**48-place peptide cleavage station**

**Who needs it, and why**
- Peptide laboratories cut finished peptides from their resin with trifluoroacetic acid (TFA), by hand and one column at a time.
- They need a bench unit with an orbital shaker for the reaction columns, a vacuum transfer lid and a tube rack on one deck.

**Goals**
- 48 samples at once; no sample meets another's liquid path.
- Shakes at up to 600 rpm, for hours.
- Empties 48 columns of 10 mL within 2 minutes at 0.3 bar below ambient.
- At most 0.6 mL held in any liquid path.
- The last column still drains when the other 47 have run dry.
- The lid can go to a sink for washing.

**Must fit**
- Columns: 5 mL, Luer tip to ISO 80369-7, barrel 14 mm, finger flange 30 x 17 mm. 10 mL columns as an option. Liquid load 0.7 kg.
- Tubes: 50 mL centrifuge tubes, 29 x 115 mm, mouth 28 mm, heights differing by up to 0.5 mm.
- The laboratory's own 60 L/min chemistry pump, by a G1/8 port and 6 mm hose. It can pull 0.8 bar below ambient.
- Supply: 24 V, 50 W. One switch stops shaker and pump.

**Limits**
- Worktop in a fume cupboard: 750 x 320 mm, with 700 mm of clear height in use.
- Mass without pump: 18 kg at most.
- TFA as liquid and vapour. A leak of 50 mL under the columns is caught and kept from the electrics.

**Volume and service**
- 25 units a year.
- Laboratory technicians renew worn parts with hand tools.

**Design reasoning**

**Forty-eight paths in two minutes**

Two minutes for 48 samples decides the principle. One needle on a small gantry would have 2.5 s for each 10 mL, and would carry acid from sample to sample. So every column gets its own line to its own tube, and one vacuum draws them all.

I could hang the columns straight above the tubes and shake the whole stack. That puts about 3.4 kg of rack on the shaker besides a carrier of about 2.3 kg, and more than doubles its force. I keep the tubes still and shake only the columns.

The longest path is about 0.71 m. A PTFE line of 1.6 mm with a 0.8 mm bore holds 0.50 mm² x 710 mm = 0.36 mL. With 28 kPa left after lifting the liquid, and 0.9 mPa s, laminar flow gives 0.44 mL/s, so 10 mL takes about 23 s before the frit's resistance. A 0.5 mm bore would need about 150 s, which misses; a 1 mm bore would hold 0.56 mL, or 0.59 mL with the room in the socket, too near the limit of 0.6.

**Fitting it on 750 mm**

Shaker, parked lid and rack stand in a row. Tubes need 36 mm pitch, but columns can stand at 25 mm if their finger flanges are turned 45 degrees: each is then 24.4 mm wide along the row. With columns at 36 mm too, the lines would be simpler, but the unit would grow by 77 mm. With the lid down and the start of its hose it is 704 mm long, so that fails.

The lid is 320 mm long and has no room to park flat. It stands on its short edge in a slot between shaker and rack. A hinge would save the user a lift, but the lid must reach the sink anyway, so it stays loose. Two handles, each 105 mm off the middle, keep it level; one alone would twist the wrist with 23 N x 0.105 m = 2.4 N m.

The slot has 0.3 mm of play. Parallel jambs rise 28 mm above the lid's foot over the middle 100 mm, of which about 24.5 mm guide it, so the lid leans 0.7 degrees at most. I estimate that it tips at 1.3. A closed tray of 88 mL lies under the needles.

**The shaker**

I choose a throw of 1.5 mm, a 3 mm orbit. At 600 rpm that is 5.9 m/s², and a 3.0 kg carrier with full 10 mL columns pulls with 18 N. A 6 mm orbit would double this. A steel half disc opposite the pin balances 2.4 kg, which leaves 3.6 N at full load.

One driven crank and three idlers keep the carrier from spinning. Four rigid pins would fight over every error in throw and spacing, so only the driven pin's bearing is pressed into the platform. The other three float 0.1 mm in O-rings.

A flat 24 V motor gives 55 mN m; a 20 to 60 tooth belt makes that 0.16 N m at the crank, or 107 N of side force at the throw. Reaching full speed in a second takes about 0.02 N m, and the rest is left for friction. At the 0.3 N m peak the pin sees 200 N. With 16 mm of lever on an 8 mm journal (50 mm³) that is 64 MPa, a third of the 190 MPa at which 303 stainless may yield. The upper of the journal's two 608 bearings, 7 mm apart, then sees 200 x 23 / 7 = 660 N, inside its static rating of about 1.1 kN; in running, 18 N on the pin and 14 N from the half disc below give it about 90 N, besides the belt's pull.

The drive hangs in a milled 6061 housing, whose four bearing seats are bored in one set-up so that the cranks stay parallel. Its collar stands 3 mm above the deck, with an O-ring beneath it, and the platform overhangs it. Under the line joints lies a PP pan with a spout at the rear, into a 77 mL cup.

**Holding soft lines for years**

PTFE and PP creep, so no line is held by grip alone at a liquid joint. At each joint the line's end is hot-flanged to 3 mm, and rubber behind the flange keeps it pressed. Under each column a PP Luer socket squeezes a washer from 2 to 1.6 mm. Twisting a column could unscrew its socket, so a steel strip with twelve-point holes locks each row.

The lines climb a riser, are clamped in a comb and arch over to the lid in two bundles of 24. The arch peaks about 216 mm above the bench, while a full 5 mL column's liquid stands at 176 mm, so nothing siphons during shaking. Each bundle ends in a plug with three screws, and a wire tether goes taut before the lines do.

**The lid**

The body is milled from black PP, as no bare metal but the stainless needles should face the samples. Every tube mouth enters a recess with a lead-in and meets an EPDM disc with a soft lip. The lid's 2.3 kg gives 0.47 N a tube, which should start the seal. At 0.3 bar each mouth then pulls with about 17 N, so the lid needs no latch.

Air leaves each tube through a 0.8 mm hole. A missing tube therefore costs 0.50 mm² x 12 L/min per mm² x 0.85 = 5 L/min. A dry column passes about 1 L/min by estimate, so with 47 of them the pump should still hold about 0.2 bar, before the hose's loss.

The cover is 6 mm 6061, black anodised. It rests on lands between 18 mm channels.

**Trough, rack and making**

At 25 a year nothing repays a mould. Sheet parts are laser-cut, except the tube seals, which are die-cut; PP and thick aluminium parts are milled, and round parts are turned. The trough is four sawn 6 mm bars between a 2.28 mm floor and a 4.76 mm deck; their edges take M3 threads directly, which a folded box would need inserts for. A steel deck of the same thickness would add 3.9 kg and bring the unit to 18.4 kg, so it is aluminium.

The rack is a PP block with a stainless guide plate on four posts. It drops on two deck pins, one of them 36 mm off the middle, so it seats one way only.

Switch, knobs, buttons and sockets sit in the right end wall. The board lies on the floor at that end, away from the deck's opening. The pump socket works only the pump's relay and valve, and the main switch cuts it together with the shaker. Motor, belt, bearings, controls, handles and fittings are bought.

**Assembly and service**

The floor gets its feet, board and walls. The drive is built on the bench and screwed into the deck; the motor is plugged in and the deck closed with 16 screws. The hose's clip, platform, pan, socket block with its lines, column plate and comb follow, then bracket, lid and rack. The motor cable has a service loop, so the deck lifts off with the motor still plugged in. Six screws free both plugs, a nut frees the vacuum hose, and the lid goes to the sink.

**Check against the brief**

- 48 separate paths: met in use, with a line and a needle for each column. In the parked lid a drop can fall from one needle onto the next; a drip guard has to be worked out before release.
- 600 rpm: not yet shown; 0.16 - 0.02 = 0.14 N m is left for the friction of twelve sealed bearings and the belt, which is still to be calculated; mixing at a 3 mm orbit and hours of running are to be tested.
- Emptying in 2 minutes: about 23 s calculated without frit and resin; to be tested.
- Path volume: met, about 0.4 mL of 0.6 mL with the room in the socket.
- Last column with 47 dry: to be tested; about 0.2 bar is left by estimate, less the loss in the hose's 4 mm bore, which has to be worked out.
- Tubes differing by 0.5 mm: to be tested; I expect the lip to take 0.6 mm under the lid's weight.
- 0.8 bar: to be tested, chiefly at discs and needles.
- 5 mL columns: met, 14 mm barrels in 14.5 mm holes, 24.4 mm flanges at 25 mm pitch. 10 mL columns need their own guide plate, not yet drawn, and their flanges must be tried at 25 mm pitch.
- Worktop: met, 704 x 286 mm of 750 x 320 mm. Height: met, about 545 mm to the hose fitting while the lid is turned, of 700 mm.
- Mass: met, 14.5 kg of 18 kg.
- Supply of 50 W: met. Left free, peaks would reach 2.7 A, or 65 W, so the controller holds the motor's draw to its rated 30 W: 30 W motor + 14 W pump socket + 0.5 W logic = 45 W. That costs some peak torque.
- One switch for shaker and pump: met.
- 50 mL leak: the emptied cup's 77 mL is enough; how well the flat pan drains into it is to be tested.
- Lid to the sink: met.
- Pump port: met, G1/8 with 6 mm hose.
- Renewal with hand tools: met for the tube seals, and for the outer lines by an exchange set. Their ends are hot-flanged in place, which no hand tool does, so they are supplied ready flanged in socket block, column plate, comb and plugs. A 2 mm hexagon key frees the set: 4 guide screws + 6 plate screws + 6 plug screws = 16. One worn line then costs a whole set. The belt can be changed with 2 and 2.5 mm hexagon keys, once the deck is lifted off. For bearings, needles and inner lines it isn't shown; their tools or exchange units must be settled.
- TFA: missed for liquid left on the anodised aluminium; vapour there and all other materials are to be tested.

Weak spots: the fitter forms 144 flanges by hand. Each plug also fits the other's gland, which would swap one bundle's samples with the other's; only marks guard against it, one pit on the front plug and beside its gland, two at the rear. One pair needs a different screw pattern before release. The parked lid has little margin before it tips, and its handles clear the orbiting lines by only about 2 mm, a gap that must be widened. Along the slot, where no jamb helps, a tug of 23 N x 115 mm / 340 mm = 8 N at the hose tips the lid. So a steel clip holds the hose at the deck's rear edge and takes any tug from the pump's side. On the lid's way to the rack its fitting gets up to 505 mm from the clip, and the hose, of which only the start is drawn, needs 750 mm between them, for this and its bends. How the slack lies is to be tried, and a hand caught in it can still tip the lid, so the slot needs a catch. The counterweight lies below the carrier, so a rocking couple of about 0.9 N m remains for the feet, whose give is to be calculated. Acid left standing on anodised aluminium will attack it, so spills there must be wiped up. The aluminium within its reach, from deck to lid cover, needs a fluoropolymer coating, to be tried in TFA; baking it on may soften the 6061. Its baking heat, and its thickness at threads and bearing seats, have to be worked out.

To the buyer: the coating is not yet in the model that follows, and holds up its release.

design.py (build123d, millimetres) builds the pieces and their assembly, and ends with product, the parts list, where each made piece names the folder of its shop programs. Part 1 of 3:

FILE: design.py
"""Cleavage station for 48 peptide columns: orbital shaker, vacuum transfer lid and tube rack on one deck."""

import math

from build123d import *


# Threads: pitch and clearance hole
PITCH = {3: 0.5, 4: 0.7, 5: 0.8}
CLEAR = {3: 3.4, 4: 4.5, 5: 5.5}
SINK = {3: 6.9, 4: 9.1, 5: 11.4}  # countersinks for ISO 10642 heads
DRILL_POINT = 118
EDGE, SMALL_EDGE = 0.5, 0.3  # edge breaks and lead-ins

# Places
ALONG, ACROSS = 8, 6
TUBE_PITCH, COLUMN_PITCH = 36, 25

# Trough and deck
DECK_L, DECK_W, DECK_T, DECK_R = 654, 286, 4.76, 5
TROUGH_L, TROUGH_W = 614, 244
WALL_H, WALL_T, WALL_THREAD = 68, 6, 9
SAW_PLAY = 0.6  # the end walls stand free between the side walls
END_WALL_L = TROUGH_W - 2 * WALL_T - SAW_PLAY
SIDE_SCREWS = [103 * (k - 2.5) for k in range(6)]
END_SCREWS = [-96, 96]
WALL_X, WALL_Y = (TROUGH_L - WALL_T) / 2, (TROUGH_W - WALL_T) / 2
WALL_HOLES = [(x, s * WALL_Y) for s in (-1, 1) for x in SIDE_SCREWS] + [(s * WALL_X, y) for s in (-1, 1) for y in END_SCREWS]
FLOOR_T = 2.28
FOOT_D, FOOT_H, FOOT_SEAT = 20, 10, 2.8
FEET = [(sx * 280, sy * 100) for sx in (-1, 1) for sy in (-1, 1)]
CLINCH_HOLE, STANDOFF_HOLE, STUD_HOLE = 5.4, 4.2, 4
WALL_Z = FOOT_H + FLOOR_T
DECK_Z = WALL_Z + WALL_H
TOP = DECK_Z + DECK_T

# Controls, in the right end wall
PANEL_L, PANEL_H, PANEL_R, PANEL_T = 216, 40, 6, 2
SWITCH_AT, DIALS_AT, BUTTONS_AT, PUMP_AT, SUPPLY_AT = -92, (-58, -22), (10, 38), 66, 92
SWITCH_HOLE, DIAL_HOLE, BUTTON_HOLE, SOCKET_HOLE = 20, 7.3, 16.2, 12.2
DIAL_TAB, DIAL_TAB_HOLE, DIAL_TURN = 7.8, 3, 300
TICKS, TICK_FROM, TICK_TO, TICK_W, TICK_DEPTH = 11, 12, 15, 0.8, 0.3
KNOB_Z = 4.5

# Board
BOARD_X, BOARD_L, BOARD_W, BOARD_T, BOARD_R = 180, 90, 110, 1.6, 3
BOARD_HOLES = [(sx * 40, sy * 50) for sx in (-1, 1) for sy in (-1, 1)]
BOARD_HOLE, STANDOFF_H = 3.2, 8
BOARD_Z = FOOT_H + STANDOFF_H
XH_PITCH, XH_W, XH_H, PLUG_TOP = 2.5, 5.8, 7, 9.8  # JST XH headers and plugs
VH_PITCH, VH_POST, VH_POST_H, VH_HOLE, VH_TOP = 3.96, 1.14, 10.9, 1.7, 16.5  # JST VH headers and plugs
VH_W, VH_BACK, VH_BASE_H, VH_WALL_T, VH_WALL_H, VH_WALL_INSET = 6.8, -2, 3.2, 1.7, 9.4, 1.2  # base and lock wall
VH_LATCH_T, VH_LATCH_W, VH_LATCH_PLAY = 1.2, 4, 0.3
SERIES = {"XH": (XH_PITCH, PLUG_TOP, 1.4), "VH": (VH_PITCH, VH_TOP, 1.8)}  # pitch, height with the plug, wire
# Each 24 V lead has a plug of its own kind, with its two wires in the end ways; only the two knobs and the two buttons share a kind, and a pin-out
HEADERS = {"switch": ("VH", 3, 38, -36), "speed": ("XH", 3, 38, -24), "timer": ("XH", 3, 38, -11), "start": ("XH", 2, 38, 1),
           "vacuum": ("XH", 2, 38, 12), "pump": ("XH", 4, 38, 24), "supply": ("VH", 2, 38, 37), "motor": ("XH", 8, -38, 24)}  # series, ways, x, y
MOTOR_CABLE_D, CABLE_Y, CLIP_REACH = 5, 60, 10.5
CLIP_T, CLIP_GRIP = 1.2, 2.45  # the band, and its two ends under the nut
CLIPS = [(70, CABLE_Y + CLIP_REACH)]
HOSE_CLIP = (-62, 127.5)  # on the deck's rear edge, outside the trough: it keeps a tug at the vacuum hose from the parked lid; only the hose's start is drawn
SERVICE_LOOP = (-60, 10, -70)  # from x to x, out to y: the deck lifts off with the motor plugged in

# Shaker drive; heights count from the deck's top
DRIVE_X, THROW = -192.5, 1.5
COLLAR_L, COLLAR_W, COLLAR_H, COLLAR_R = 218, 160, 3, 6
HOUSING_L, HOUSING_W, HOUSING_R, HOUSING_DROP = 192, 134, 10, 16
OPENING_PLAY = 1.2
HOUSING_SCREWS = [(x, s * 73.5) for s in (-1, 1) for x in (-80, 0, 80)]
COLLAR_CORD = (213, 155, 5)  # middle of the O-ring that keeps spills out of the trough: length, width, radius
THIN_CORD_D, THIN_GROOVE_W, THIN_GROOVE_H = 1.5, 2, 1.2
HOUSING_CLIP = (84, CABLE_Y - CLIP_REACH)
HOUSING_POCKETS = [(-30, -40, 116, 38), (-30, 40, 116, 38), (-38, 0, 40, 28), (54, 0, 68, 38)]  # x, y, length, width
HOUSING_POCKET_DEPTH, POCKET_R = 13, 8
IDLERS = [(-76, 0), (50, -46), (50, 46)]
CRANKS = [(0, 0), *IDLERS]
BEARING_BORE, BEARING_D, BEARING_B = 8, 22, 7  # stainless 608-2RS
SEAT_D = 21.99  # M7, as the load runs round the outer rings
FLOAT_D = 22.2  # the idler pins' bearings float in O-rings, which take up errors of throw and spacing
FLOAT_GROOVE_D = BEARING_D + 2 * THIN_GROOVE_H
SHOULDER_D, GROOVE_D, GROOVE_W = 18, 23, 1.1  # DIN 472 groove
SEAT_RIM = 1.5  # from a bore's mouth to its groove
SHAFT_GROOVE_D, SHAFT_GROOVE_W, SHAFT_RIM = 7.6, 0.9, 1.1  # DIN 471 groove
CRANK_Z = COLLAR_H - SEAT_RIM - GROOVE_W
PLATFORM_Z = 8
PLATFORM_L, PLATFORM_W, PLATFORM_T, PLATFORM_R = 228, 166, 7, 3
DRIP_GROOVE, DRIP_W, DRIP_H = (PLATFORM_L - 4, PLATFORM_W - 4, 3), 2, 1  # under the edge: spills fall off outside the collar
BOSS_D, BOSS_TOP = 38, 11
PIN_D = 7.99  # g6: the platform's four bearings slide on together
PIN_Z = PLATFORM_Z + BOSS_TOP - SEAT_RIM - GROOVE_W - BEARING_B - CRANK_Z
PIN_TOP = PIN_Z + BEARING_B + SHAFT_GROOVE_W + SHAFT_RIM
COLLET_D, CHEEK_D, CHEEK_FROM, CHEEK_TO, PIN_SHOULDER_D = 12, 15, 3.5, 6.5, 11
STACK_GAP = 1  # the drive crank ends short, so that its end screw clamps rings and hubs
CRANK_THREAD, WASHER_D, WASHER_T = 8.5, 12, 1.6
SPACER_D, SPACER_L, SLIP_BORE = 12, 6, 8.03
WEIGHT_R, WEIGHT_HUB_R, WEIGHT_T, WEIGHT_CORNER = 42, 12, 9.53, 5  # balances 2.4 kg on the throw
PULLEY_L, PULLEY_HUB_L, PULLEY_FACE, BELT_W, BELT_PITCH = 16, 7, 7, 6, 2  # GT2
CRANK_TEETH, MOTOR_TEETH, BELT_TEETH, BELT_CENTRES = 60, 20, 110, 68.82
WEIGHT_TOP = -2 * BEARING_B - SPACER_L  # on the crank
PULLEY_TOP = WEIGHT_TOP - WEIGHT_T
IDLER_L = 2 * BEARING_B + SHAFT_GROOVE_W + SHAFT_RIM
DRIVE_L = round(PULLEY_L - PULLEY_TOP - STACK_GAP, 1)
FLAT_DEPTH, FLAT_FROM = 0.5, -18
MOTOR_POST_L, MOTOR_POST_THREAD = 30, 9.5
MOTOR_POSTS = [(sx * 13, sy * 28) for sx in (-1, 1) for sy in (-1, 1)]
MOTOR_PLATE_L, MOTOR_PLATE_W, MOTOR_PLATE_T, MOTOR_PLATE_R, TENSION = 44, 70, 3.04, 5, 4
MOTOR_D, MOTOR_SHAFT, MOTOR_PILOT, MOTOR_PCD = 43, 4, 16, 22  # flat brushless motor
MOTOR_HOLES = [(MOTOR_PCD / 2 * math.cos(math.radians(a)), MOTOR_PCD / 2 * math.sin(math.radians(a))) for a in (90, 210, 330)]
MOTOR_Z = -HOUSING_DROP - MOTOR_POST_L - MOTOR_PLATE_T
MOTOR_SOCKET = Pos(0, 33, -7.6 - XH_W / 2) * Rot(-90, 0, 0) * Rot(0, 0, 90)  # under the Hall board's tab, open to the rear

# Carrier, about its own middle
CARRIER_X = DRIVE_X - THROW
BLOCK_L, BLOCK_W, BLOCK_H, BLOCK_R = 220, 160, 24, 3
CAVITY_L, CAVITY_W, CAVITY_R, CAVITY_H = 210, 138, 8, 11.5
GUARD_PLAY, GUARD_RIM, GUARD_FLOOR, BOSS_PLAY = 0.5, 2.5, 5.8, 0.2  # a pan under all line joints and the slot, closed over the bearings
GUARD = (CAVITY_L - 2 * GUARD_PLAY, CAVITY_W - 2 * GUARD_PLAY, CAVITY_R - GUARD_PLAY)
PAN = (GUARD[0] - 2 * GUARD_RIM, GUARD[1] - 2 * GUARD_RIM, GUARD[2] - GUARD_RIM)
SPOUT_X, SPOUT_W, SPOUT_TO, SPOUT_R = -45, 12, 104, 4  # a leak runs out at the rear, into the catch cup
SPOUT_DRIP_Y = 98  # a groove across the spout's underside, where what creeps back falls off
GUTTER_FROM, GUTTER_W, GUTTER_FLOOR = -60, 7.938, 2.5
COLUMN_X = -8
COLUMNS = [(COLUMN_X + COLUMN_PITCH * (i - (ALONG - 1) / 2), COLUMN_PITCH * (j - (ACROSS - 1) / 2)) for j in range(ACROSS) for i in range(ALONG)]
PLATE_T, PLATE_HOLE = 1.52, 17.5  # the holes clear 10 mL barrels
PLATE_SCREWS = [(x, s * 74.5) for s in (-1, 1) for x in (COLUMN_X - 73, COLUMN_X + 73, 105)]
GUIDE_L, GUIDE_W, GUIDE_R, GUIDE_HOLE, INDEX_HOLE = 202, 158, 3, 14.5, 3.5
INDEX_HOLES = [(COLUMN_X + sx * 96, sy * 74) for sx in (-1, 1) for sy in (-1, 1)]
GUIDE_POSTS = [(COLUMN_X + sx * 96, sy * 50) for sx in (-1, 1) for sy in (-1, 1)]
GUIDE_POST_D, GUIDE_POST_L, POST_THREAD = 6, 40, 8
HEAD_RELIEF_D, HEAD_RELIEF_H = 7.938, 2.5
RISER_X, RISER_T, RISER_L, RISER_H = 105, 6, 110, 32
RISER_SCREWS = [(RISER_X, s * 50) for s in (-1, 1)]
LINE_D, LINE_BORE, LINE_BEND, LINE_PITCH = 1.6, 0.8, 5, 1.8  # PTFE 1/16 in
LANES = [LINE_PITCH * (k - (ALONG * ACROSS - 1) / 2) for k in range(ALONG * ACROSS)]
FLANGE_D, FLANGE_T = 3, 0.3  # at every joint a line's end is flanged: it can't pull out, and rubber behind it keeps it pressed
PAD_T, PAD_HOLE = 2, 1.5  # peroxide-cured EPDM sheet, 40 Shore A
# The comb is split: the lines lie side by side in three shallow pockets, and a rubber-faced jaw clamps them
COMB_W, COMB_H, COMB_R = 8, 9, 2
COMB_FACE = RISER_X + RISER_T / 2 - COMB_W
COMB_X = COMB_FACE + COMB_W / 2
COMB_GROUP, COMB_LAND, COMB_DEPTH = LINE_PITCH * ALONG * ACROSS / 4, 6, 1.3
COMB_POCKETS = [(0, 2 * COMB_GROUP), *[(s * (1.5 * COMB_GROUP + COMB_LAND), COMB_GROUP) for s in (-1, 1)]]  # middle, width
COMB_THREAD, COMB_DRILLED = 5, 6
JAW_T, JAW_L, JAW_GAP = 4, RISER_L - 2 * COMB_R, 1.8
JAW_SCREWS = [(0, s * (COMB_GROUP + COMB_LAND / 2)) for s in (-1, 1)]
SLOT_X, SLOT_L, SLOT_W = 98.5, 93, 7
# A socket's head seats on the block, and its nose presses the line's flange into a rubber washer; its heights count from the block's top
SOCKET_D, SOCKET_PITCH, SOCKET_THREAD, SOCKET_NECK_D, SOCKET_RELIEF, SOCKET_BORE = 8, 1, 7.5, 6.6, 1.5, 1  # M8 x 1
SOCKET_FLATS, SOCKET_TOP, SOCKET_SEAT = 10, 3, -1.2
WELL_DEPTH, WELL_EXIT = 10.5, 2.5  # flat-bottomed port, and the line's way out of it
BACKING_D, BACKING_T, BACKING_ROOM = 5.5, 2, 1.6  # the washer, squeezed by a fifth
SOCKET_L, WELL_THREAD = WELL_DEPTH - BACKING_ROOM, SOCKET_THREAD + 1.5 * SOCKET_PITCH
# A strip with twelve-point holes lies over each row of hexagons, under the column plate: twisting a column can't turn its socket
LOCK_SPAN, LOCK_W, LOCK_T, LOCK_FLATS, LOCK_GROOVE_W = COLUMN_PITCH * (ALONG - 1), 15, 0.91, 10.2, 15.875
LOCKS = [(COLUMN_X, y) for _, y in COLUMNS[::ALONG]]
LUER_TIP, LUER_TAPER, LUER_L, LUER_SEATED, LUER_DEPTH = 4, 0.06, 8, 5, 7.5  # ISO 80369-7
COLUMN_D, COLUMN_BORE, COLUMN_L, COLUMN_FLANGE, COLUMN_TURN = 14, 12.4, 66, (30, 17), 45  # 5 mL
FRIT_T, COLUMN_FLOOR = 3, 2
BLOCK_Z = PLATFORM_Z + PLATFORM_T
PLATE_Z = BLOCK_Z + BLOCK_H
RISER_Z = PLATE_Z + PLATE_T
COLUMN_Z = PLATE_Z + SOCKET_TOP + LUER_L - LUER_SEATED

# Catch cup under the guard's spout, 77 mL; it stands on two pins, and lifts off to the rear
CUP_X, CUP_Y, CUP_L, CUP_W, CUP_H, CUP_R = -215, 115.5, 210, 52, 10, 3
CUP_WALL, CUP_END, CUP_FLOOR, CUP_INNER_R = 2, 10, 1.5, 6
CUP_HOLLOW = (CUP_L - 2 * CUP_END, CUP_W - 2 * CUP_WALL, CUP_INNER_R)
CUP_PINS = [(s * (CUP_L - CUP_END) / 2, -12) for s in (-1, 1)]
CUP_PIN_D, CUP_PIN_L, CUP_PIN_SEAT, CUP_PIN_HOLE, CUP_LIFT = 4, 8, 3.98, 5, 4

# Lid bracket
BRACKET_FROM, BRACKET_TO, BRACKET_L, BRACKET_H, BRACKET_R = -41, 13, 262, 20, 2
LIP_FROM, LIP_L, LIP_R = -53, 225, 6  # the lip runs round the seat's corners at 45 degrees, clear of the deck's screws
BRACKET_FLOOR, PARK_L, PARK_PLAY, PARK_R = 4, 234.5, 0.3, 2.5
# Between the bundles both walls of the seat rise as parallel jambs, 28 above the lid's foot: it leans 0.7 degrees at most, and rights itself
JAMB_FROM, JAMB_L, JAMB_H = -66, 100, 32
PARK_LEAD_IN, PARK_LEAD_ANGLE = 2, 30
TRAY_FROM, TRAY_TO, TRAY_L, TRAY_R = -17, 8, 220, 4  # closed all round, 88 mL
JAMB_SCREWS = [(-54, y) for y in (-40, 0, 40)]
BRACKET_SCREWS = [(x, s * 125.5) for s in (-1, 1) for x in (-13, 5)] + JAMB_SCREWS
CAP_BORE, BRACKET_SCREW_Z = 6.35, 15.5

# Lid, lying as it works: the needle face is z = 0
LID_L, LID_W, LID_R, BODY_T, COVER_T = 320, 230, 5, 18, 6
LID_T = BODY_T + COVER_T
LID_FACE_X, LID_Z = -23, TOP + BRACKET_FLOOR + LID_L / 2
PARK_X = LID_FACE_X - LID_T / 2
TUBES = [(TUBE_PITCH * (i - (ALONG - 1) / 2), TUBE_PITCH * (j - (ACROSS - 1) / 2)) for j in range(ACROSS) for i in range(ALONG)]
RECESS_D, RECESS_DEPTH = 33, 6
THROAT_D = 30  # each recess's lead-in runs on to a throat that centres the tube's mouth; the seal's rim lies behind it
THROAT_LEAD_IN = (RECESS_D - THROAT_D) / 2 + EDGE
# Each seal is buttoned on a peg. Its rim stands free as a soft lip, which takes up the tubes' differences in height;
# vacuum then beds the lip on the recess's floor
SEAL_D, SEAL_BORE, SEAL_T, SEAL_RELIEF = 32, 9.6, 2.5, 1
PEG_D, PEG_NECK_D, PEG_GROOVE_W, PEG_Z = 13.5, 10, 2.2, 1
SEAL_BACK = RECESS_DEPTH - SEAL_RELIEF
SEAL_FACE = SEAL_BACK - SEAL_T
NEEDLE_D, NEEDLE_WALL, NEEDLE_L = 2.4, 0.3, 16
NEEDLE_BORE = NEEDLE_D - 2 * NEEDLE_WALL
NEEDLE_HOLE, NEEDLE_SEAT, REAMER_ROOM = 2.352, 6, 0.5  # undersize 3/32 in reamer; the needle is pressed in against a shoulder, behind which the body grips the line
LINE_GRIP = 1.45  # holds an inner line at its needle; it is no vacuum seal, as the vent joins its two sides
LINE_FLARE, LINE_OUT = 2.5, 1.5  # mouth of a line's hole; the line's end shows beyond its needle
VENT_D, VENT_BACK_D, VENT_BACK_DEPTH, VENT_OFFSET = 0.8, 1.2, 9, 3.4  # a restrictor: an open place costs 5 L/min at most
STUB_D, STUB_H = 4, 5  # each vent opens on a stub, high above the floor, which the vacuum port drains
BRANCH_W, CHAMBER_FLOOR = 18, 9.5  # the vacuum chamber is a grid with one level floor, whose lands carry the cover
BRANCH_R, BRANCH_SPAN = (BRANCH_W - STUB_D) / 4, TUBE_PITCH * (ACROSS - 1)
BRANCH_L = BRANCH_SPAN + 2 * BRANCH_R
BRANCHES = [(x + VENT_OFFSET, 0) for x, _ in TUBES[:ALONG]]
TRUNK_Y, TRUNK_W = 72, 18
TRUNK_L = TUBE_PITCH * (ALONG - 1) + BRANCH_W
SUMP_X = -141  # with the lid parked, the lowest branch falls to the drain from both ends, and holds 20 mL below its vents
DRAIN_NOTCH, DRAIN_NOTCH_W, DRAIN_NOTCH_R, DRAIN_Z, DRAIN_DEPTH = 5, 24, 4.5, 9, 17  # the plug lies sunk in the lid's foot
DRAIN_X = DRAIN_NOTCH - LID_L / 2
DRAIN_RING_T, DRAIN_RING_ROOM = 1.5, 1.2
LID_CORD, CORD_D, CORD_GROOVE_W, CORD_GROOVE_H = (292, 193, 11), 2, 2.8, 1.5
LID_SCREW_X, LID_SCREW_Y = 152, 108
LID_SCREWS = [*[(LID_SCREW_X, y) for y in (-72, 0, 72)], *[(-LID_SCREW_X, y) for y in (-72, -36, 36, 72)],
              *[(x, s * LID_SCREW_Y) for s in (-1, 1) for x in (-LID_SCREW_X, -108, -36, 36, 108, LID_SCREW_X)]]
LID_CAP_DEPTH = 3.5
PORT_Y, PORT_Z = -28, 10
PORT_D, PORT_PITCH, PORT_DRILL, PORT_THREAD, PORT_DEPTH, PASSAGE_D, PASSAGE_DEPTH = 9.728, 0.907, 8.8, 8.5, 11, 5, 28  # G1/8
PORT_MOUTH, DRAIN_MOUTH = Pos(LID_L / 2, PORT_Y, PORT_Z) * Rot(0, 90, 0), Pos(DRAIN_X, 0, DRAIN_Z) * Rot(0, -90, 0)
HANDLE_Y, HANDLE_SPAN, HANDLE_H, HANDLE_T, HANDLE_W, HANDLE_BEND = -105, 160, 50, 10, 19, 14
HANDLES = [(0, HANDLE_Y), (0, -HANDLE_Y)]
HANDLE_SCREWS = [(s * HANDLE_SPAN / 2, y) for _, y in HANDLES for s in (-1, 1)]
HOSE_D, HOSE_BORE, HOSE_L = 6, 4, 36
# Each bundle ends in a plug, which presses its 24 flanges on those of the lid's inner lines, between two rubber pads in a gland.
# With the plugs unscrewed the lid is free for washing, and its cover lifts off over the glands
GLANDS = [(-122, s * TRUNK_Y) for s in (-1, 1)]
GLAND_NECK, GLAND_PLAY = (30, 36, 12), 0.2  # oblong, which keys it in the cover
GLAND_FLANGE_D, GLAND_FLANGE_T, GLAND_BORE, GLAND_HOLLOW, GLAND_FLOOR = 42, 2.5, 24, 3, 8
LEVELS, GLAND_ROW, GLAND_HOLE = ACROSS // 2, 3.1, 1.8
GLAND_HOLES = [(GLAND_ROW * (2 * level + lane % 2 - LEVELS + 0.5), LINE_PITCH * (lane - (ALONG - 1) / 2)) for level in range(LEVELS) for lane in range(ALONG)]
PAD, PAD_RECESS, PAD_ROOM = (21, 18, 3), (24, 22, 4.5), 3.5  # the plug seats on the gland with both pads squeezed by an eighth
SPIGOT_H, SPIGOT_PLAY, COUPLING_T, COUPLING_THREAD = 2, 0.1, 3, 8
COUPLING_SCREWS = [(0, 14), (-5, -14), (5, -14)]  # a plug fits one way only; the first screw holds the tether
MARKS, PLUG_MARK, COVER_MARK = [(0,), (-2, 2)], 12, 26  # one pit for the front plug and its place on the cover, two for the rear; distances from the gland's middle
GLAND_H, JOINT_Z = GLAND_FLOOR + PAD_ROOM + SPIGOT_H, GLAND_FLOOR + PAD_ROOM / 2
TETHER_D, EYE_D, EYE_T, EYE_REACH = 1.5, 6.5, 0.8, 11
WRAP_D, BUNDLE_SHARE = 12, 0.5  # under its PTFE wrap a bundle has the gland's pattern, drawn tight

# Tube rack
RACK_X = 173
RACK_L, RACK_W, RACK_H, RACK_R, RACK_EDGE = 300, 246, 43, 5, 1
TUBE_D, TUBE_LOW_D, TUBE_TIP_D, TUBE_L, TUBE_CONE, TUBE_WALL = 29, 27.5, 5, 115, 16, 1  # 50 mL centrifuge tube
NEST_D, NEST_DEPTH, NEST_DRILL, NEST_DRILL_DEPTH = 28.5, 16, 25, 23
TUBE_Z = RACK_H - NEST_DRILL_DEPTH - (NEST_DRILL - TUBE_TIP_D) / 2 / math.tan(math.radians(DRILL_POINT / 2))
RACK_POSTS = [(sx * 144, sy * 116) for sx in (-1, 1) for sy in (-1, 1)]
RACK_POST_AF, RACK_POST_L, RACK_POST_THREAD, CAP_H = 7, 61, 12, 10
RACK_SCREW_BORE, RACK_SCREW_DEPTH = 8, 13
TUBE_GUIDE_L, TUBE_GUIDE_W, TUBE_GUIDE_T, TUBE_GUIDE_R, TUBE_GUIDE_HOLE = 306, 246, 1.9, 4, 30
TUBE_GUIDE_MARKS, MARK_D = [(0, -116), (0, 116), (-144, 0), (144, 0)], 3
RACK_PINS, RACK_PIN_D, RACK_PIN_L = [(-108, 0), (108, TUBE_PITCH)], 6, 12  # one is off the middle, so the rack seats one way only
DECK_PIN_HOLE, RACK_PIN_HOLE, RACK_PIN_DEPTH = 5.98, 7, 9
RACK_LIFT = 60  # clear of pins and bracket

# The hand's way with the lid: lift, turn about a line over the bracket's edge, set down
TURN_X = BRACKET_TO
TURN_Z = TURN_X + LID_Z - RACK_X
LID_SEATED = TOP + TUBE_Z + TUBE_L - SEAL_FACE - (TURN_Z + TURN_X - LID_FACE_X)
LID_LIFT = 110

UP = (Align.CENTER, Align.CENTER, Align.MIN)
DOWN = (Align.CENTER, Align.CENTER, Align.MAX)
FLIP = Rot(180, 0, 0)


def point_of(d):
    """Height of a drill's point."""
    return d / 2 / math.tan(math.radians(DRILL_POINT / 2))


def tap_drill_depth(m, thread):
    return thread + 4 * PITCH[m]


def revolved(*profile):
    """A solid about Z from (radius, z) corners."""
    with BuildPart() as solid:
        with BuildSketch(Plane.XZ):
            Polygon(*profile, align=None)
        revolve(axis=Axis.Z)
    return solid.part


def drilled(d, depth):
    return revolved((0, 0), (d / 2, 0), (d / 2, -depth), (0, -depth - point_of(d)))


def tapped(m, thread):
    core, depth = m - PITCH[m], tap_drill_depth(m, thread)
    return revolved((0, 0), (m / 2, 0), (m / 2, -thread), (core / 2, -thread), (core / 2, -depth), (0, -depth - point_of(core)))


def bearing_seat(count, through, d=SEAT_D):
    """A bore for count bearings, with lead-in, circlip groove and shoulder."""
    r, top = d / 2, -SEAT_RIM - GROOVE_W
    floor = top - count * BEARING_B
    return revolved((0, 0), (r + EDGE, 0), (r, -EDGE), (r, -SEAT_RIM), (GROOVE_D / 2, -SEAT_RIM), (GROOVE_D / 2, top), (r, top),
                    (r, floor), (SHOULDER_D / 2, floor), (SHOULDER_D / 2, -through), (0, -through))


def grown(outline, by):
    """Length, width and corner radius of a rounded rectangle, moved outward."""
    length, width, radius = outline
    return length + 2 * by, width + 2 * by, radius + by


def band(middle, width, high):
    """A strip above z = 0 along a rounded rectangle: a groove, or a cord's blank."""
    with BuildPart() as strip:
        with BuildSketch():
            RectangleRounded(*grown(middle, width / 2))
            RectangleRounded(*grown(middle, -width / 2), mode=Mode.SUBTRACT)
        extrude(amount=high)
    return strip.part


def flare():
    """A drill's point, as the mouth of a line's hole."""
    return revolved((0, 0), (LINE_FLARE / 2, 0), (0, -point_of(LINE_FLARE)))


def at(points, z=0):
    return [(x, y, z) for x, y in points]


def under(points, z=0):
    """Places on a face that looks down."""
    return [Pos(x, y, z) * FLIP for x, y in points]


def top_edges(builder):
    return builder.faces().filter_by(Axis.Z).sort_by(Axis.Z)[-1].outer_wire().edges()


def bottom_edges(builder):
    return builder.faces().filter_by(Axis.Z).sort_by(Axis.Z)[0].outer_wire().edges()


# ---------------------------------------------------------------- Trough and deck

def make_deck():
    with BuildPart() as deck:
        with BuildSketch():
            RectangleRounded(DECK_L, DECK_W, DECK_R)
            with Locations((DRIVE_X, 0)):
                RectangleRounded(HOUSING_L + OPENING_PLAY, HOUSING_W + OPENING_PLAY, HOUSING_R, mode=Mode.SUBTRACT)
        extrude(amount=DECK_T)
        chamfer(top_edges(deck) + bottom_edges(deck), EDGE)
        with Locations(at(WALL_HOLES, DECK_T)):
            CounterSinkHole(CLEAR[3] / 2, SINK[3] / 2, counter_sink_angle=90)
        with Locations(at(BRACKET_SCREWS)):
            Hole(3 / 2)
        with Locations((DRIVE_X, 0)), Locations(at(HOUSING_SCREWS)):
            Hole(3 / 2)
        with Locations((RACK_X, 0)), Locations(at(RACK_PINS)):
            Hole(DECK_PIN_HOLE / 2)
        with Locations((CUP_X, CUP_Y)), Locations(at(CUP_PINS)):
            Hole(CUP_PIN_SEAT / 2)
        with Locations(HOSE_CLIP):
            Hole(4 / 2)
    return deck.part


def make_catch_cup():
    with BuildPart() as cup:
        with BuildSketch():
            RectangleRounded(CUP_L, CUP_W, CUP_R)
        extrude(amount=CUP_H)
        with BuildSketch(Plane.XY.offset(CUP_FLOOR)):
            RectangleRounded(*CUP_HOLLOW)
        extrude(amount=CUP_H, mode=Mode.SUBTRACT)
        with Locations(under(CUP_PINS)):
            CounterSinkHole(CUP_PIN_HOLE / 2, CUP_PIN_HOLE / 2 + EDGE, counter_sink_angle=90)
    return cup.part


def wall(length, screws):
    """A flat bar on edge: X along it, Y up, Z outward, tapped in both edges."""
    with BuildPart() as bar:
        Box(length, WALL_H, WALL_T, align=UP)
        with Locations([Pos(x, s * WALL_H / 2, WALL_T / 2) * Rot(-s * 90, 0, 0) for s in (-1, 1) for x in screws]):
            add(tapped(3, WALL_THREAD), mode=Mode.SUBTRACT)
    return bar.part


def make_side_wall():
    with BuildPart() as bar:
        add(wall(TROUGH_L, SIDE_SCREWS))
        chamfer(top_edges(bar) + bottom_edges(bar), SMALL_EDGE)
    return bar.part


def make_end_wall():
    return wall(END_WALL_L, END_SCREWS)


def panel_holes():
    """Place and diameter of each hole for a control."""
    return [(SWITCH_AT, SWITCH_HOLE), *[(x, DIAL_HOLE) for x in DIALS_AT], *[(x + DIAL_TAB, DIAL_TAB_HOLE) for x in DIALS_AT],
            *[(x, BUTTON_HOLE) for x in BUTTONS_AT], (PUMP_AT, SOCKET_HOLE), (SUPPLY_AT, SOCKET_HOLE)]


def make_control_wall():
    with BuildPart() as panel:
        add(make_end_wall())
        with BuildSketch(Plane.XY.offset(PANEL_T)):
            RectangleRounded(PANEL_L, PANEL_H, PANEL_R)
        extrude(amount=WALL_T, mode=Mode.SUBTRACT)
        for x, d in panel_holes():
            with Locations((x, 0)):
                Hole(d / 2)
        with BuildSketch(Plane.XY.offset(PANEL_T)):  # scales of the speed and timer knobs
            with Locations([(x, 0) for x in DIALS_AT]):
                with PolarLocations((TICK_FROM + TICK_TO) / 2, TICKS, 90 - DIAL_TURN / 2, DIAL_TURN, endpoint=True):
                    SlotCenterToCenter(TICK_TO - TICK_FROM, TICK_W)
        extrude(amount=-TICK_DEPTH, mode=Mode.SUBTRACT)
    return panel.part


def make_trough_floor():
    with BuildPart() as floor:
        with BuildSketch():
            Rectangle(TROUGH_L, TROUGH_W)
            with Locations(WALL_HOLES):
                Circle(CLEAR[3] / 2, mode=Mode.SUBTRACT)
            with Locations(FEET):
                Circle(CLINCH_HOLE / 2, mode=Mode.SUBTRACT)
            with Locations(CLIPS):
                Circle(STUD_HOLE / 2, mode=Mode.SUBTRACT)
            with Locations((BOARD_X, 0)), Locations(BOARD_HOLES):
                Circle(STANDOFF_HOLE / 2, mode=Mode.SUBTRACT)
        extrude(amount=FLOOR_T)
    return floor.part


def make_control_board():
    with BuildPart() as board:
        with BuildSketch():
            RectangleRounded(BOARD_L, BOARD_W, BOARD_R)
            with Locations(BOARD_HOLES):
                Circle(BOARD_HOLE / 2, mode=Mode.SUBTRACT)
            for _, ways, x, y in (HEADERS["supply"], HEADERS["switch"]):
                with Locations((x, y)), GridLocations(0, VH_PITCH * (ways - 1), 1, 2):
                    Circle(VH_HOLE / 2, mode=Mode.SUBTRACT)
        extrude(amount=BOARD_T)
    return board.part


# ---------------------------------------------------------------- Shaker drive

def make_drive_housing():
    with BuildPart() as housing:
        with BuildSketch():
            RectangleRounded(COLLAR_L, COLLAR_W, COLLAR_R)
        extrude(amount=COLLAR_H)
        chamfer(top_edges(housing), EDGE)
        add(band(COLLAR_CORD, THIN_GROOVE_W, THIN_GROOVE_H), mode=Mode.SUBTRACT)
        with BuildSketch():
            RectangleRounded(HOUSING_L, HOUSING_W, HOUSING_R)
        extrude(amount=-HOUSING_DROP)
        chamfer(bottom_edges(housing), EDGE)
        with BuildSketch(Plane.XY.offset(-HOUSING_DROP)):
            for x, y, length, width in HOUSING_POCKETS:
                with Locations((x, y)):
                    RectangleRounded(length, width, POCKET_R)
        extrude(amount=HOUSING_POCKET_DEPTH, mode=Mode.SUBTRACT)
        with Locations(at(CRANKS, COLLAR_H)):
            add(bearing_seat(2, COLLAR_H + HOUSING_DROP), mode=Mode.SUBTRACT)
        with Locations(at(HOUSING_SCREWS, COLLAR_H)):
            CounterSinkHole(CLEAR[3] / 2, SINK[3] / 2, counter_sink_angle=90)
        with Locations(under([*[(BELT_CENTRES + x, y) for x, y in MOTOR_POSTS], HOUSING_CLIP], -HOUSING_DROP)):
            add(tapped(4, MOTOR_POST_THREAD), mode=Mode.SUBTRACT)
    return housing.part


def shaft_groove():
    return make_ring(SHAFT_GROOVE_D, BEARING_BORE + 1, SHAFT_GROOVE_W)


def crank(length):
    """Journal below z = 0, cheek above it, and the pin a throw to the left."""
    r, pin = BEARING_BORE / 2, PIN_D / 2
    with BuildPart() as shaft:
        add(revolved((0, -length), (r - EDGE, -length), (r, EDGE - length), (r, 0), (COLLET_D / 2, 0), (COLLET_D / 2, CHEEK_FROM),
                     (CHEEK_D / 2, CHEEK_FROM), (CHEEK_D / 2, CHEEK_TO), (0, CHEEK_TO)))
        with Locations((-THROW, 0)):
            add(revolved((0, CHEEK_TO), (PIN_SHOULDER_D / 2, CHEEK_TO), (PIN_SHOULDER_D / 2, PIN_Z), (pin, PIN_Z), (pin, PIN_TOP - EDGE), (pin - EDGE, PIN_TOP), (0, PIN_TOP)))
        with Locations((-THROW, 0, PIN_Z + BEARING_B)):
            add(shaft_groove(), mode=Mode.SUBTRACT)
    return shaft.part


def make_idler_crank():
    with BuildPart() as shaft:
        add(crank(IDLER_L))
        with Locations((0, 0, SHAFT_RIM - IDLER_L)):
            add(shaft_groove(), mode=Mode.SUBTRACT)
    return shaft.part


def make_drive_crank():
    with BuildPart() as shaft:
        add(crank(DRIVE_L))
        with Locations(under([(0, 0)], -DRIVE_L)):
            add(tapped(4, CRANK_THREAD), mode=Mode.SUBTRACT)
        with Locations((FLAT_DEPTH - BEARING_BORE / 2, 0, FLAT_FROM)):  # flat for the set screws, on the pin's side
            Box(BEARING_BORE, BEARING_BORE, DRIVE_L, align=(Align.MAX, Align.CENTER, Align.MAX), mode=Mode.SUBTRACT)
    return shaft.part


def make_crank_spacer():
    with BuildPart() as spacer:
        Cylinder(SPACER_D / 2, SPACER_L, align=UP)
        Hole(SLIP_BORE / 2)
        chamfer(spacer.edges().filter_by(GeomType.CIRCLE), SMALL_EDGE)
    return spacer.part


def make_counterweight():
    with BuildPart() as weight:
        with BuildSketch() as outline:
            Circle(WEIGHT_R)
            Rectangle(2 * WEIGHT_R, 2 * WEIGHT_R, align=(Align.MIN, Align.CENTER), mode=Mode.INTERSECT)
            Rectangle(2 * WEIGHT_HUB_R, 2 * WEIGHT_HUB_R)
            fillet([v for v in outline.vertices() if v.X < 1], WEIGHT_CORNER)
        extrude(amount=WEIGHT_T)
        Hole(SLIP_BORE / 2)
        with Locations(Pos(0, 0, WEIGHT_T / 2) * Rot(0, -90, 0)):
            Cylinder(4 / 2, WEIGHT_HUB_R, align=UP, mode=Mode.SUBTRACT)
    return weight.part


def make_motor_plate():
    with BuildPart() as plate:
        with BuildSketch():
            RectangleRounded(MOTOR_PLATE_L, MOTOR_PLATE_W, MOTOR_PLATE_R)
            Circle((MOTOR_PILOT + 0.3) / 2, mode=Mode.SUBTRACT)
            with Locations(MOTOR_HOLES):
                Circle(CLEAR[3] / 2, mode=Mode.SUBTRACT)
            with Locations(MOTOR_POSTS):
                SlotCenterToCenter(TENSION, CLEAR[4], mode=Mode.SUBTRACT)
        extrude(amount=MOTOR_PLATE_T)
    return plate.part


# ---------------------------------------------------------------- Carrier

def make_platform():
    with BuildPart() as platform:
        with BuildSketch():
            RectangleRounded(PLATFORM_L, PLATFORM_W, PLATFORM_R)
        extrude(amount=PLATFORM_T)
        chamfer(top_edges(platform), EDGE)
        add(band(DRIP_GROOVE, DRIP_W, DRIP_H), mode=Mode.SUBTRACT)
        with Locations(at(CRANKS)):
            Cylinder(BOSS_D / 2, BOSS_TOP, align=UP)
        with Locations((0, 0, BOSS_TOP)):
            add(bearing_seat(1, BOSS_TOP), mode=Mode.SUBTRACT)
        with Locations(at(IDLERS, BOSS_TOP)):
            add(bearing_seat(1, BOSS_TOP, FLOAT_D), mode=Mode.SUBTRACT)
        with Locations(at(IDLERS, BOSS_TOP - SEAT_RIM - GROOVE_W - BEARING_B / 2)):
            Cylinder(FLOAT_GROOVE_D / 2, THIN_GROOVE_W, mode=Mode.SUBTRACT)
        with Locations(at(PLATE_SCREWS)):
            Hole(3 / 2)
    return platform.part


def make_line_guard():
    with BuildPart() as guard:
        with BuildSketch() as plan:
            RectangleRounded(*GUARD)
            with Locations((SPOUT_X, 0)):
                Rectangle(SPOUT_W, SPOUT_TO, align=(Align.CENTER, Align.MIN))
            fillet([v for v in plan.vertices().group_by(Axis.Y)[-2] if abs(v.X - SPOUT_X) < SPOUT_W], SPOUT_R)
        extrude(amount=GUARD_FLOOR)
        with BuildSketch(Plane.XY.offset(GUARD_FLOOR)):  # rim; the socket block presses on it
            RectangleRounded(*GUARD)
            RectangleRounded(*PAN, mode=Mode.SUBTRACT)
        extrude(amount=CAVITY_H - GUARD_FLOOR)
        with BuildSketch(Plane.XY.offset(GUTTER_FLOOR)):
            with Locations((SPOUT_X, (GUTTER_FROM + SPOUT_TO) / 2)):
                SlotCenterToCenter(SPOUT_TO - GUTTER_FROM, GUTTER_W, rotation=90)
        extrude(amount=CAVITY_H, mode=Mode.SUBTRACT)
        with Locations((SPOUT_X, SPOUT_DRIP_Y)):
            Box(2 * SPOUT_W, DRIP_W, DRIP_H, align=UP, mode=Mode.SUBTRACT)
        with Locations(at(CRANKS)):
            Cylinder(BOSS_D / 2 + BOSS_PLAY, BOSS_TOP - PLATFORM_T + BOSS_PLAY, align=UP, mode=Mode.SUBTRACT)
    return guard.part


def make_socket_block():
    with BuildPart() as block:
        with BuildSketch():
            RectangleRounded(BLOCK_L, BLOCK_W, BLOCK_R)
        extrude(amount=BLOCK_H)
        with BuildSketch():
            RectangleRounded(CAVITY_L, CAVITY_W, CAVITY_R)
        extrude(amount=CAVITY_H, mode=Mode.SUBTRACT)
        with Locations((SPOUT_X, 0)):  # notch for the guard's spout
            Box(SPOUT_W + 2 * SPOUT_R, BLOCK_W, GUARD_FLOOR + GUARD_PLAY, align=(Align.CENTER, Align.MIN, Align.MIN), mode=Mode.SUBTRACT)
        with BuildSketch():
            with Locations(COLUMNS):
                Circle(WELL_EXIT / 2)
            with Locations(PLATE_SCREWS):
                Circle(CLEAR[3] / 2)
            with Locations((SLOT_X, 0)):
                SlotOverall(SLOT_L, SLOT_W, rotation=90)
        extrude(amount=BLOCK_H, mode=Mode.SUBTRACT)
        with BuildSketch(Plane.XY.offset(BLOCK_H)), Locations(LOCKS):  # seat of the sockets' heads and their lock
            SlotCenterToCenter(LOCK_SPAN, LOCK_GROOVE_W)
        extrude(amount=SOCKET_SEAT, mode=Mode.SUBTRACT)
        with Locations(at(COLUMNS, BLOCK_H)):
            Cylinder(SOCKET_D / 2, WELL_THREAD, align=DOWN, mode=Mode.SUBTRACT)
            Cylinder((SOCKET_D - SOCKET_PITCH) / 2, WELL_DEPTH, align=DOWN, mode=Mode.SUBTRACT)
        with Locations(at(GUIDE_POSTS + RISER_SCREWS, BLOCK_H)):
            Cylinder(HEAD_RELIEF_D / 2, HEAD_RELIEF_H, align=DOWN, mode=Mode.SUBTRACT)
    return block.part


def luer(height):
    """Radius of the Luer cone at that height above the column's tip."""
    return (LUER_TIP + LUER_TAPER * height) / 2


def make_luer_socket():
    r, neck, floor, relief = SOCKET_D / 2, SOCKET_NECK_D / 2, SOCKET_TOP - LUER_DEPTH, SOCKET_SEAT - SOCKET_RELIEF
    with BuildPart() as socket:
        with BuildSketch(Plane.XY.offset(SOCKET_SEAT)):
            RegularPolygon(SOCKET_FLATS / 2, 6, major_radius=False)
        extrude(amount=SOCKET_TOP - SOCKET_SEAT)
        add(revolved((0, -SOCKET_L), (neck - SMALL_EDGE, -SOCKET_L), (neck, SMALL_EDGE - SOCKET_L), (neck, -SOCKET_THREAD), (r, r - neck - SOCKET_THREAD),
                     (r, relief), (neck, relief), (neck, SOCKET_SEAT), (0, SOCKET_SEAT)))
        add(revolved((0, floor), (luer(LUER_SEATED - LUER_DEPTH), floor), (luer(LUER_SEATED), SOCKET_TOP), (0, SOCKET_TOP)), mode=Mode.SUBTRACT)
        Hole(SOCKET_BORE / 2)
    return socket.part


def make_socket_lock():
    with BuildPart() as lock:
        with BuildSketch():
            SlotCenterToCenter(LOCK_SPAN, LOCK_W)
            with GridLocations(COLUMN_PITCH, 0, ALONG, 1):
                for turn in (0, 30):
                    RegularPolygon(LOCK_FLATS / 2, 6, major_radius=False, rotation=turn, mode=Mode.SUBTRACT)
        extrude(amount=LOCK_T)
    return lock.part


def make_column_plate():
    with BuildPart() as plate:
        with BuildSketch():
            RectangleRounded(BLOCK_L, BLOCK_W, BLOCK_R)
            with Locations(COLUMNS):
                Circle(PLATE_HOLE / 2, mode=Mode.SUBTRACT)
            with Locations(PLATE_SCREWS + GUIDE_POSTS + RISER_SCREWS):
                Circle(CLEAR[3] / 2, mode=Mode.SUBTRACT)
            with Locations(INDEX_HOLES):
                Circle(INDEX_HOLE / 2, mode=Mode.SUBTRACT)
            with Locations((SLOT_X, 0)):
                SlotOverall(SLOT_L, SLOT_W, rotation=90, mode=Mode.SUBTRACT)
        extrude(amount=PLATE_T)
        chamfer(top_edges(plate) + bottom_edges(plate), SMALL_EDGE)
    return plate.part


def make_column_guide():
    with BuildPart() as guide:
        with BuildSketch():
            with Locations((COLUMN_X, 0)):
                RectangleRounded(GUIDE_L, GUIDE_W, GUIDE_R)
            with Locations(COLUMNS):
                Circle(GUIDE_HOLE / 2, mode=Mode.SUBTRACT)
            with Locations(GUIDE_POSTS):
                Circle(CLEAR[3] / 2, mode=Mode.SUBTRACT)
            with Locations(INDEX_HOLES):
                Circle(INDEX_HOLE / 2, mode=Mode.SUBTRACT)
        extrude(amount=PLATE_T)
    return guide.part


def make_guide_post():
    with BuildPart() as post:
        Cylinder(GUIDE_POST_D / 2, GUIDE_POST_L, align=UP)
        chamfer(post.edges().filter_by(GeomType.CIRCLE), SMALL_EDGE)
        with Locations(Pos(0, 0, GUIDE_POST_L), FLIP):
            add(tapped(3, POST_THREAD), mode=Mode.SUBTRACT)
    return post.part


def make_riser():
    with BuildPart() as riser:
        Box(RISER_T, RISER_L, RISER_H, align=UP)
        holes = [(0, y) for _, y in RISER_SCREWS]
        with Locations(*at(holes, RISER_H), *under(holes)):
            add(tapped(3, POST_THREAD), mode=Mode.SUBTRACT)
    return riser.part


def make_line_comb():
    with BuildPart() as comb:
        with BuildSketch():
            RectangleRounded(COMB_W, RISER_L, COMB_R)
            with Locations((-COMB_X, 0)), Locations(RISER_SCREWS):
                Circle(CLEAR[3] / 2, mode=Mode.SUBTRACT)
        extrude(amount=COMB_H)
        chamfer(top_edges(comb), EDGE)
        with BuildSketch():
            for y, width in COMB_POCKETS:
                with Locations((-COMB_W / 2, y)):
                    Rectangle(2 * COMB_DEPTH, width)
        extrude(amount=COMB_H, mode=Mode.SUBTRACT)
        with Locations([Pos(-COMB_W / 2, y, COMB_H / 2) * Rot(0, -90, 0) for _, y in JAW_SCREWS]):
            Cylinder(3 / 2, COMB_THREAD, align=DOWN, mode=Mode.SUBTRACT)
            add(drilled(3 - PITCH[3], COMB_DRILLED), mode=Mode.SUBTRACT)
    return comb.part


def jaw_strip(thickness):
    """A strip as high as the comb, lying flat, with the holes of the jaw's screws."""
    with BuildPart() as strip:
        Box(COMB_H, JAW_L, thickness, align=UP)
        with Locations(at(JAW_SCREWS)):
            Hole(CLEAR[3] / 2)
    return strip.part


def make_comb_jaw():
    return jaw_strip(JAW_T)


def make_comb_pad():
    return jaw_strip(PAD_T)

# ---------------------------------------------------------------- Lid

def make_lid_bracket():
    half = [(BRACKET_TO, BRACKET_L / 2), (BRACKET_FROM, BRACKET_L / 2), (BRACKET_FROM, LIP_L / 2 + BRACKET_FROM - LIP_FROM), (LIP_FROM, LIP_L / 2),
            (LIP_FROM, JAMB_L / 2), (JAMB_FROM, JAMB_L / 2)]
    seat = (LID_T + PARK_PLAY, PARK_L, PARK_R)
    with BuildPart() as bracket:
        with BuildSketch() as plan:
            Polygon(*half, *[(x, -y) for x, y in reversed(half)], align=None)
            for corners, radius in ((half[2:5], LIP_R), (half[:2] + half[5:], BRACKET_R)):
                fillet([v for v in plan.vertices() if (round(v.X, 2), round(abs(v.Y), 2)) in corners], radius)
        extrude(amount=JAMB_H)
        with BuildSketch(Plane.XY.offset(BRACKET_H)):  # all but the jambs
            Rectangle(2 * BRACKET_L, 2 * BRACKET_L)
            with Locations((TRAY_FROM, 0)):
                Rectangle(BRACKET_L, JAMB_L, align=(Align.MAX, Align.CENTER), mode=Mode.SUBTRACT)
        extrude(amount=JAMB_H, mode=Mode.SUBTRACT)
        with BuildSketch(Plane.XY.offset(BRACKET_FLOOR)):
            with Locations((PARK_X, 0)):  # the lid's foot stands here
                RectangleRounded(*seat)
            with Locations(((TRAY_FROM + TRAY_TO) / 2, 0)):  # tray for drips from the needles
                RectangleRounded(TRAY_TO - TRAY_FROM, TRAY_L, TRAY_R)
        extrude(amount=JAMB_H, mode=Mode.SUBTRACT)
        with BuildSketch(Plane.XY.offset(JAMB_H)), Locations((PARK_X, 0)):
            RectangleRounded(*grown(seat, PARK_LEAD_IN))
        extrude(amount=-PARK_LEAD_IN / math.tan(math.radians(PARK_LEAD_ANGLE)), taper=PARK_LEAD_ANGLE, mode=Mode.SUBTRACT)
        with Locations(at(BRACKET_SCREWS, JAMB_H)):
            CounterBoreHole(CLEAR[3] / 2, CAP_BORE / 2, JAMB_H - BRACKET_SCREW_Z)
    return bracket.part


def vents():
    """Each tube's air hole lies beside its needle, above it when the lid is parked."""
    return [(x + VENT_OFFSET, y) for x, y in TUBES]


def branch_floor():
    """The floor of one branch: a lane on each side of its stubs, of which the outer two stand against the end walls."""
    with BuildSketch() as floor:
        with GridLocations(BRANCH_W - 2 * BRANCH_R, 0, 2, 1):
            SlotOverall(BRANCH_L, 2 * BRANCH_R, rotation=90)
        Rectangle(BRANCH_W - 2 * BRANCH_R, BRANCH_SPAN)
        with GridLocations(0, TUBE_PITCH, 1, ACROSS):
            Circle(STUB_D / 2, mode=Mode.SUBTRACT)
    return floor.sketch


def sump():
    """The lowest branch's outer lane, widened toward the drain."""
    lane = BRANCHES[0][0] - BRANCH_W / 2 + BRANCH_R
    with BuildSketch() as vee:
        Polygon((lane, BRANCH_SPAN / 2), (SUMP_X + BRANCH_R, 0), (lane, -BRANCH_SPAN / 2), align=None)
        offset(amount=BRANCH_R)
    return vee.sketch


def make_lid_body():
    r, throat, peg, neck, hole, head = RECESS_D / 2, THROAT_D / 2, PEG_D / 2, PEG_NECK_D / 2, NEEDLE_HOLE / 2, SEAL_BACK - PEG_GROOVE_W
    floor, vee = branch_floor(), sump()
    with BuildPart() as body:
        with BuildSketch():
            RectangleRounded(LID_L, LID_W, LID_R)
        extrude(amount=BODY_T)
        chamfer(top_edges(body) + bottom_edges(body), EDGE)
        with BuildSketch(Plane.XY.offset(CHAMBER_FLOOR)):
            with Locations(BRANCHES):
                add(floor)
            with Locations([(VENT_OFFSET, s * TRUNK_Y) for s in (-1, 1)]):
                SlotOverall(TRUNK_L, TRUNK_W)
            add(vee)
        extrude(amount=BODY_T, mode=Mode.SUBTRACT)
        with BuildSketch(Plane.XY.offset(CHAMBER_FLOOR + STUB_H)), Locations(BRANCHES):
            RectangleRounded(BRANCH_W, BRANCH_L, BRANCH_R)
        extrude(amount=BODY_T, mode=Mode.SUBTRACT)
        with Locations(at(TUBES)):  # recess round the seal's peg, the needle's seat and the line's grip
            add(revolved((0, 0), (r + EDGE, 0), (throat, THROAT_LEAD_IN), (throat, SEAL_FACE), (r, SEAL_FACE), (r, RECESS_DEPTH),
                         (peg, RECESS_DEPTH), (peg, SEAL_BACK), (neck, SEAL_BACK), (neck, head), (peg, head),
                         (peg, PEG_Z + SMALL_EDGE), (peg - SMALL_EDGE, PEG_Z), (hole + SMALL_EDGE, PEG_Z), (hole, PEG_Z + SMALL_EDGE), (hole, NEEDLE_SEAT),
                         (LINE_GRIP / 2, NEEDLE_SEAT), (LINE_GRIP / 2, CHAMBER_FLOOR), (0, CHAMBER_FLOOR)), mode=Mode.SUBTRACT)
        with Locations(under(TUBES, NEEDLE_SEAT)):
            add(drilled(NEEDLE_BORE, REAMER_ROOM), mode=Mode.SUBTRACT)
        with Locations((0, 0, BODY_T - CORD_GROOVE_H)):
            add(band(LID_CORD, CORD_GROOVE_W, CORD_GROOVE_H), mode=Mode.SUBTRACT)
        with Locations(at(TUBES, CHAMBER_FLOOR)):
            add(flare(), mode=Mode.SUBTRACT)
        with Locations(at(vents(), CHAMBER_FLOOR + STUB_H)):
            add(drilled(VENT_BACK_D, VENT_BACK_DEPTH), mode=Mode.SUBTRACT)
            Cylinder(VENT_D / 2, BODY_T, align=DOWN, mode=Mode.SUBTRACT)
        with Locations(under(LID_SCREWS)):
            CounterBoreHole(CLEAR[3] / 2, CAP_BORE / 2, LID_CAP_DEPTH)
        with BuildSketch(), Locations((-LID_L / 2, 0)):
            RectangleRounded(2 * DRAIN_NOTCH, DRAIN_NOTCH_W, DRAIN_NOTCH_R)
        extrude(amount=BODY_T, mode=Mode.SUBTRACT)
        for mouth, depth in ((PORT_MOUTH, PASSAGE_DEPTH), (DRAIN_MOUTH, DRAIN_DEPTH)):
            with Locations(mouth):
                Cylinder(PORT_D / 2, PORT_THREAD, align=DOWN, mode=Mode.SUBTRACT)
                add(drilled(PORT_DRILL, PORT_DEPTH), mode=Mode.SUBTRACT)
                add(drilled(PASSAGE_D, depth), mode=Mode.SUBTRACT)
    return body.part


def make_lid_cover():
    with BuildPart() as cover:
        with BuildSketch():
            RectangleRounded(LID_L, LID_W, LID_R)
        extrude(amount=COVER_T)
        chamfer(top_edges(cover), EDGE)
        chamfer(bottom_edges(cover), SMALL_EDGE)
        with Locations(at(LID_SCREWS)):
            Hole(3 / 2)
        with BuildSketch(), Locations(GLANDS):
            RectangleRounded(*grown(GLAND_NECK, GLAND_PLAY))
        extrude(amount=COVER_T, mode=Mode.SUBTRACT)
        with Locations(at(GLANDS)):  # seats of flange and O-ring
            Cylinder(GLAND_FLANGE_D / 2 + GLAND_PLAY, GLAND_FLANGE_T + CORD_GROOVE_H, align=UP, mode=Mode.SUBTRACT)
        with Locations(under(HANDLE_SCREWS)):
            CounterSinkHole(CLEAR[5] / 2, SINK[5] / 2, counter_sink_angle=90)
        with Locations([(x + COVER_MARK, y + v, COVER_T) for (x, y), marks in zip(GLANDS, MARKS) for v in marks]):
            add(flare(), mode=Mode.SUBTRACT)
    return cover.part


def make_line_gland():
    with BuildPart() as gland:
        with BuildSketch():
            RectangleRounded(*GLAND_NECK)
        extrude(amount=GLAND_H)
        chamfer(top_edges(gland), EDGE)
        Cylinder(GLAND_FLANGE_D / 2, GLAND_FLANGE_T, align=UP)
        Cylinder(GLAND_BORE / 2, GLAND_HOLLOW, align=UP, mode=Mode.SUBTRACT)
        with BuildSketch(Plane.XY.offset(GLAND_FLOOR)):
            RectangleRounded(*PAD_RECESS)
        extrude(amount=GLAND_H, mode=Mode.SUBTRACT)
        with Locations(at(GLAND_HOLES)):
            Hole(GLAND_HOLE / 2)
        with Locations(at(COUPLING_SCREWS, GLAND_H)):
            add(tapped(3, COUPLING_THREAD), mode=Mode.SUBTRACT)
    return gland.part


def coupling_plug(marks):
    """The face that seats on the gland is z = 0."""
    with BuildPart() as plug:
        with BuildSketch():
            RectangleRounded(*GLAND_NECK)
        extrude(amount=COUPLING_T)
        with BuildSketch():
            RectangleRounded(*grown(PAD_RECESS, -SPIGOT_PLAY))
        extrude(amount=-SPIGOT_H)
        chamfer(top_edges(plug) + bottom_edges(plug), EDGE)
        with Locations(at(GLAND_HOLES, COUPLING_T)):
            add(flare(), mode=Mode.SUBTRACT)
            Hole(GLAND_HOLE / 2)
        with Locations(at(COUPLING_SCREWS)):
            Hole(CLEAR[3] / 2)
        with Locations([(PLUG_MARK, v, COUPLING_T) for v in marks]):
            add(flare(), mode=Mode.SUBTRACT)
    return plug.part


def make_front_plug():
    return coupling_plug(MARKS[0])


def make_rear_plug():
    return coupling_plug(MARKS[1])


def make_coupling_pad():
    with BuildPart() as pad:
        with BuildSketch():
            RectangleRounded(*PAD)
            with Locations(GLAND_HOLES):
                Circle(PAD_HOLE / 2, mode=Mode.SUBTRACT)
        extrude(amount=PAD_T)
    return pad.part


def make_needle():
    with BuildPart() as needle:
        Cylinder(NEEDLE_D / 2, NEEDLE_L, align=DOWN)
        Hole(NEEDLE_BORE / 2)
    return needle.part


def make_tube_seal():
    with BuildPart() as seal:  # peroxide-cured EPDM, 40 Shore A; it pulls off its peg for renewal
        with BuildSketch():
            Circle(SEAL_D / 2)
            Circle(SEAL_BORE / 2, mode=Mode.SUBTRACT)
        extrude(amount=SEAL_T)
    return seal.part


# ---------------------------------------------------------------- Tube rack

def make_tube_block():
    with BuildPart() as block:
        with BuildSketch():
            RectangleRounded(RACK_L, RACK_W, RACK_R)
        extrude(amount=RACK_H)
        chamfer(top_edges(block) + bottom_edges(block), RACK_EDGE)
        with Locations(at(TUBES, RACK_H)):
            add(revolved((0, 0), (NEST_D / 2 + EDGE, 0), (NEST_D / 2, -EDGE), (NEST_D / 2, -NEST_DEPTH), (NEST_DRILL / 2, -NEST_DEPTH),
                         (NEST_DRILL / 2, -NEST_DRILL_DEPTH), (0, -NEST_DRILL_DEPTH - point_of(NEST_DRILL))), mode=Mode.SUBTRACT)
        with Locations(under(RACK_POSTS)):
            CounterBoreHole(CLEAR[4] / 2, RACK_SCREW_BORE / 2, RACK_SCREW_DEPTH)
        with Locations(under(RACK_PINS)):
            add(drilled(RACK_PIN_HOLE, RACK_PIN_DEPTH), mode=Mode.SUBTRACT)
            Cone(RACK_PIN_HOLE / 2, RACK_PIN_HOLE / 2 + RACK_EDGE, RACK_EDGE, align=DOWN, mode=Mode.SUBTRACT)
    return block.part


def make_tube_guide():
    with BuildPart() as guide:
        with BuildSketch():
            RectangleRounded(TUBE_GUIDE_L, TUBE_GUIDE_W, TUBE_GUIDE_R)
            with Locations(TUBES):
                Circle(TUBE_GUIDE_HOLE / 2, mode=Mode.SUBTRACT)
            with Locations(RACK_POSTS):
                Circle(CLEAR[4] / 2, mode=Mode.SUBTRACT)
            with Locations(TUBE_GUIDE_MARKS):
                Circle(MARK_D / 2, mode=Mode.SUBTRACT)
        extrude(amount=TUBE_GUIDE_T)
        chamfer(top_edges(guide) + bottom_edges(guide), SMALL_EDGE)
    return guide.part


def make_rack_post():
    with BuildPart() as post:
        with BuildSketch():
            RegularPolygon(RACK_POST_AF / 2, 6, major_radius=False)
        extrude(amount=RACK_POST_L)
        with Locations(Pos(0, 0, RACK_POST_L), FLIP):
            add(tapped(4, RACK_POST_THREAD), mode=Mode.SUBTRACT)
    return post.part


# ---------------------------------------------------------------- Bought: fasteners and bearings

KEY = {3: 2, 4: 2.5, 5: 3}  # hexagon keys of button and countersunk heads


def with_socket(screw, key, top, depth):
    with BuildPart() as socketed:
        add(screw)
        with BuildSketch(Plane.XY.offset(top)):
            RegularPolygon(key / 2, 6, major_radius=False)
        extrude(amount=-depth, mode=Mode.SUBTRACT)
    return socketed.part


def shank(m, length):
    return (0, -length), (0.38 * m, -length), (m / 2, 0.12 * m - length)


def make_cap_screw(m, length):
    head = {3: 5.5, 4: 7}[m] / 2
    return with_socket(revolved(*shank(m, length), (m / 2, 0), (head, 0), (head, 0.9 * m), (0.9 * head, m), (0, m)), KEY[m + 1], m, 0.55 * m)
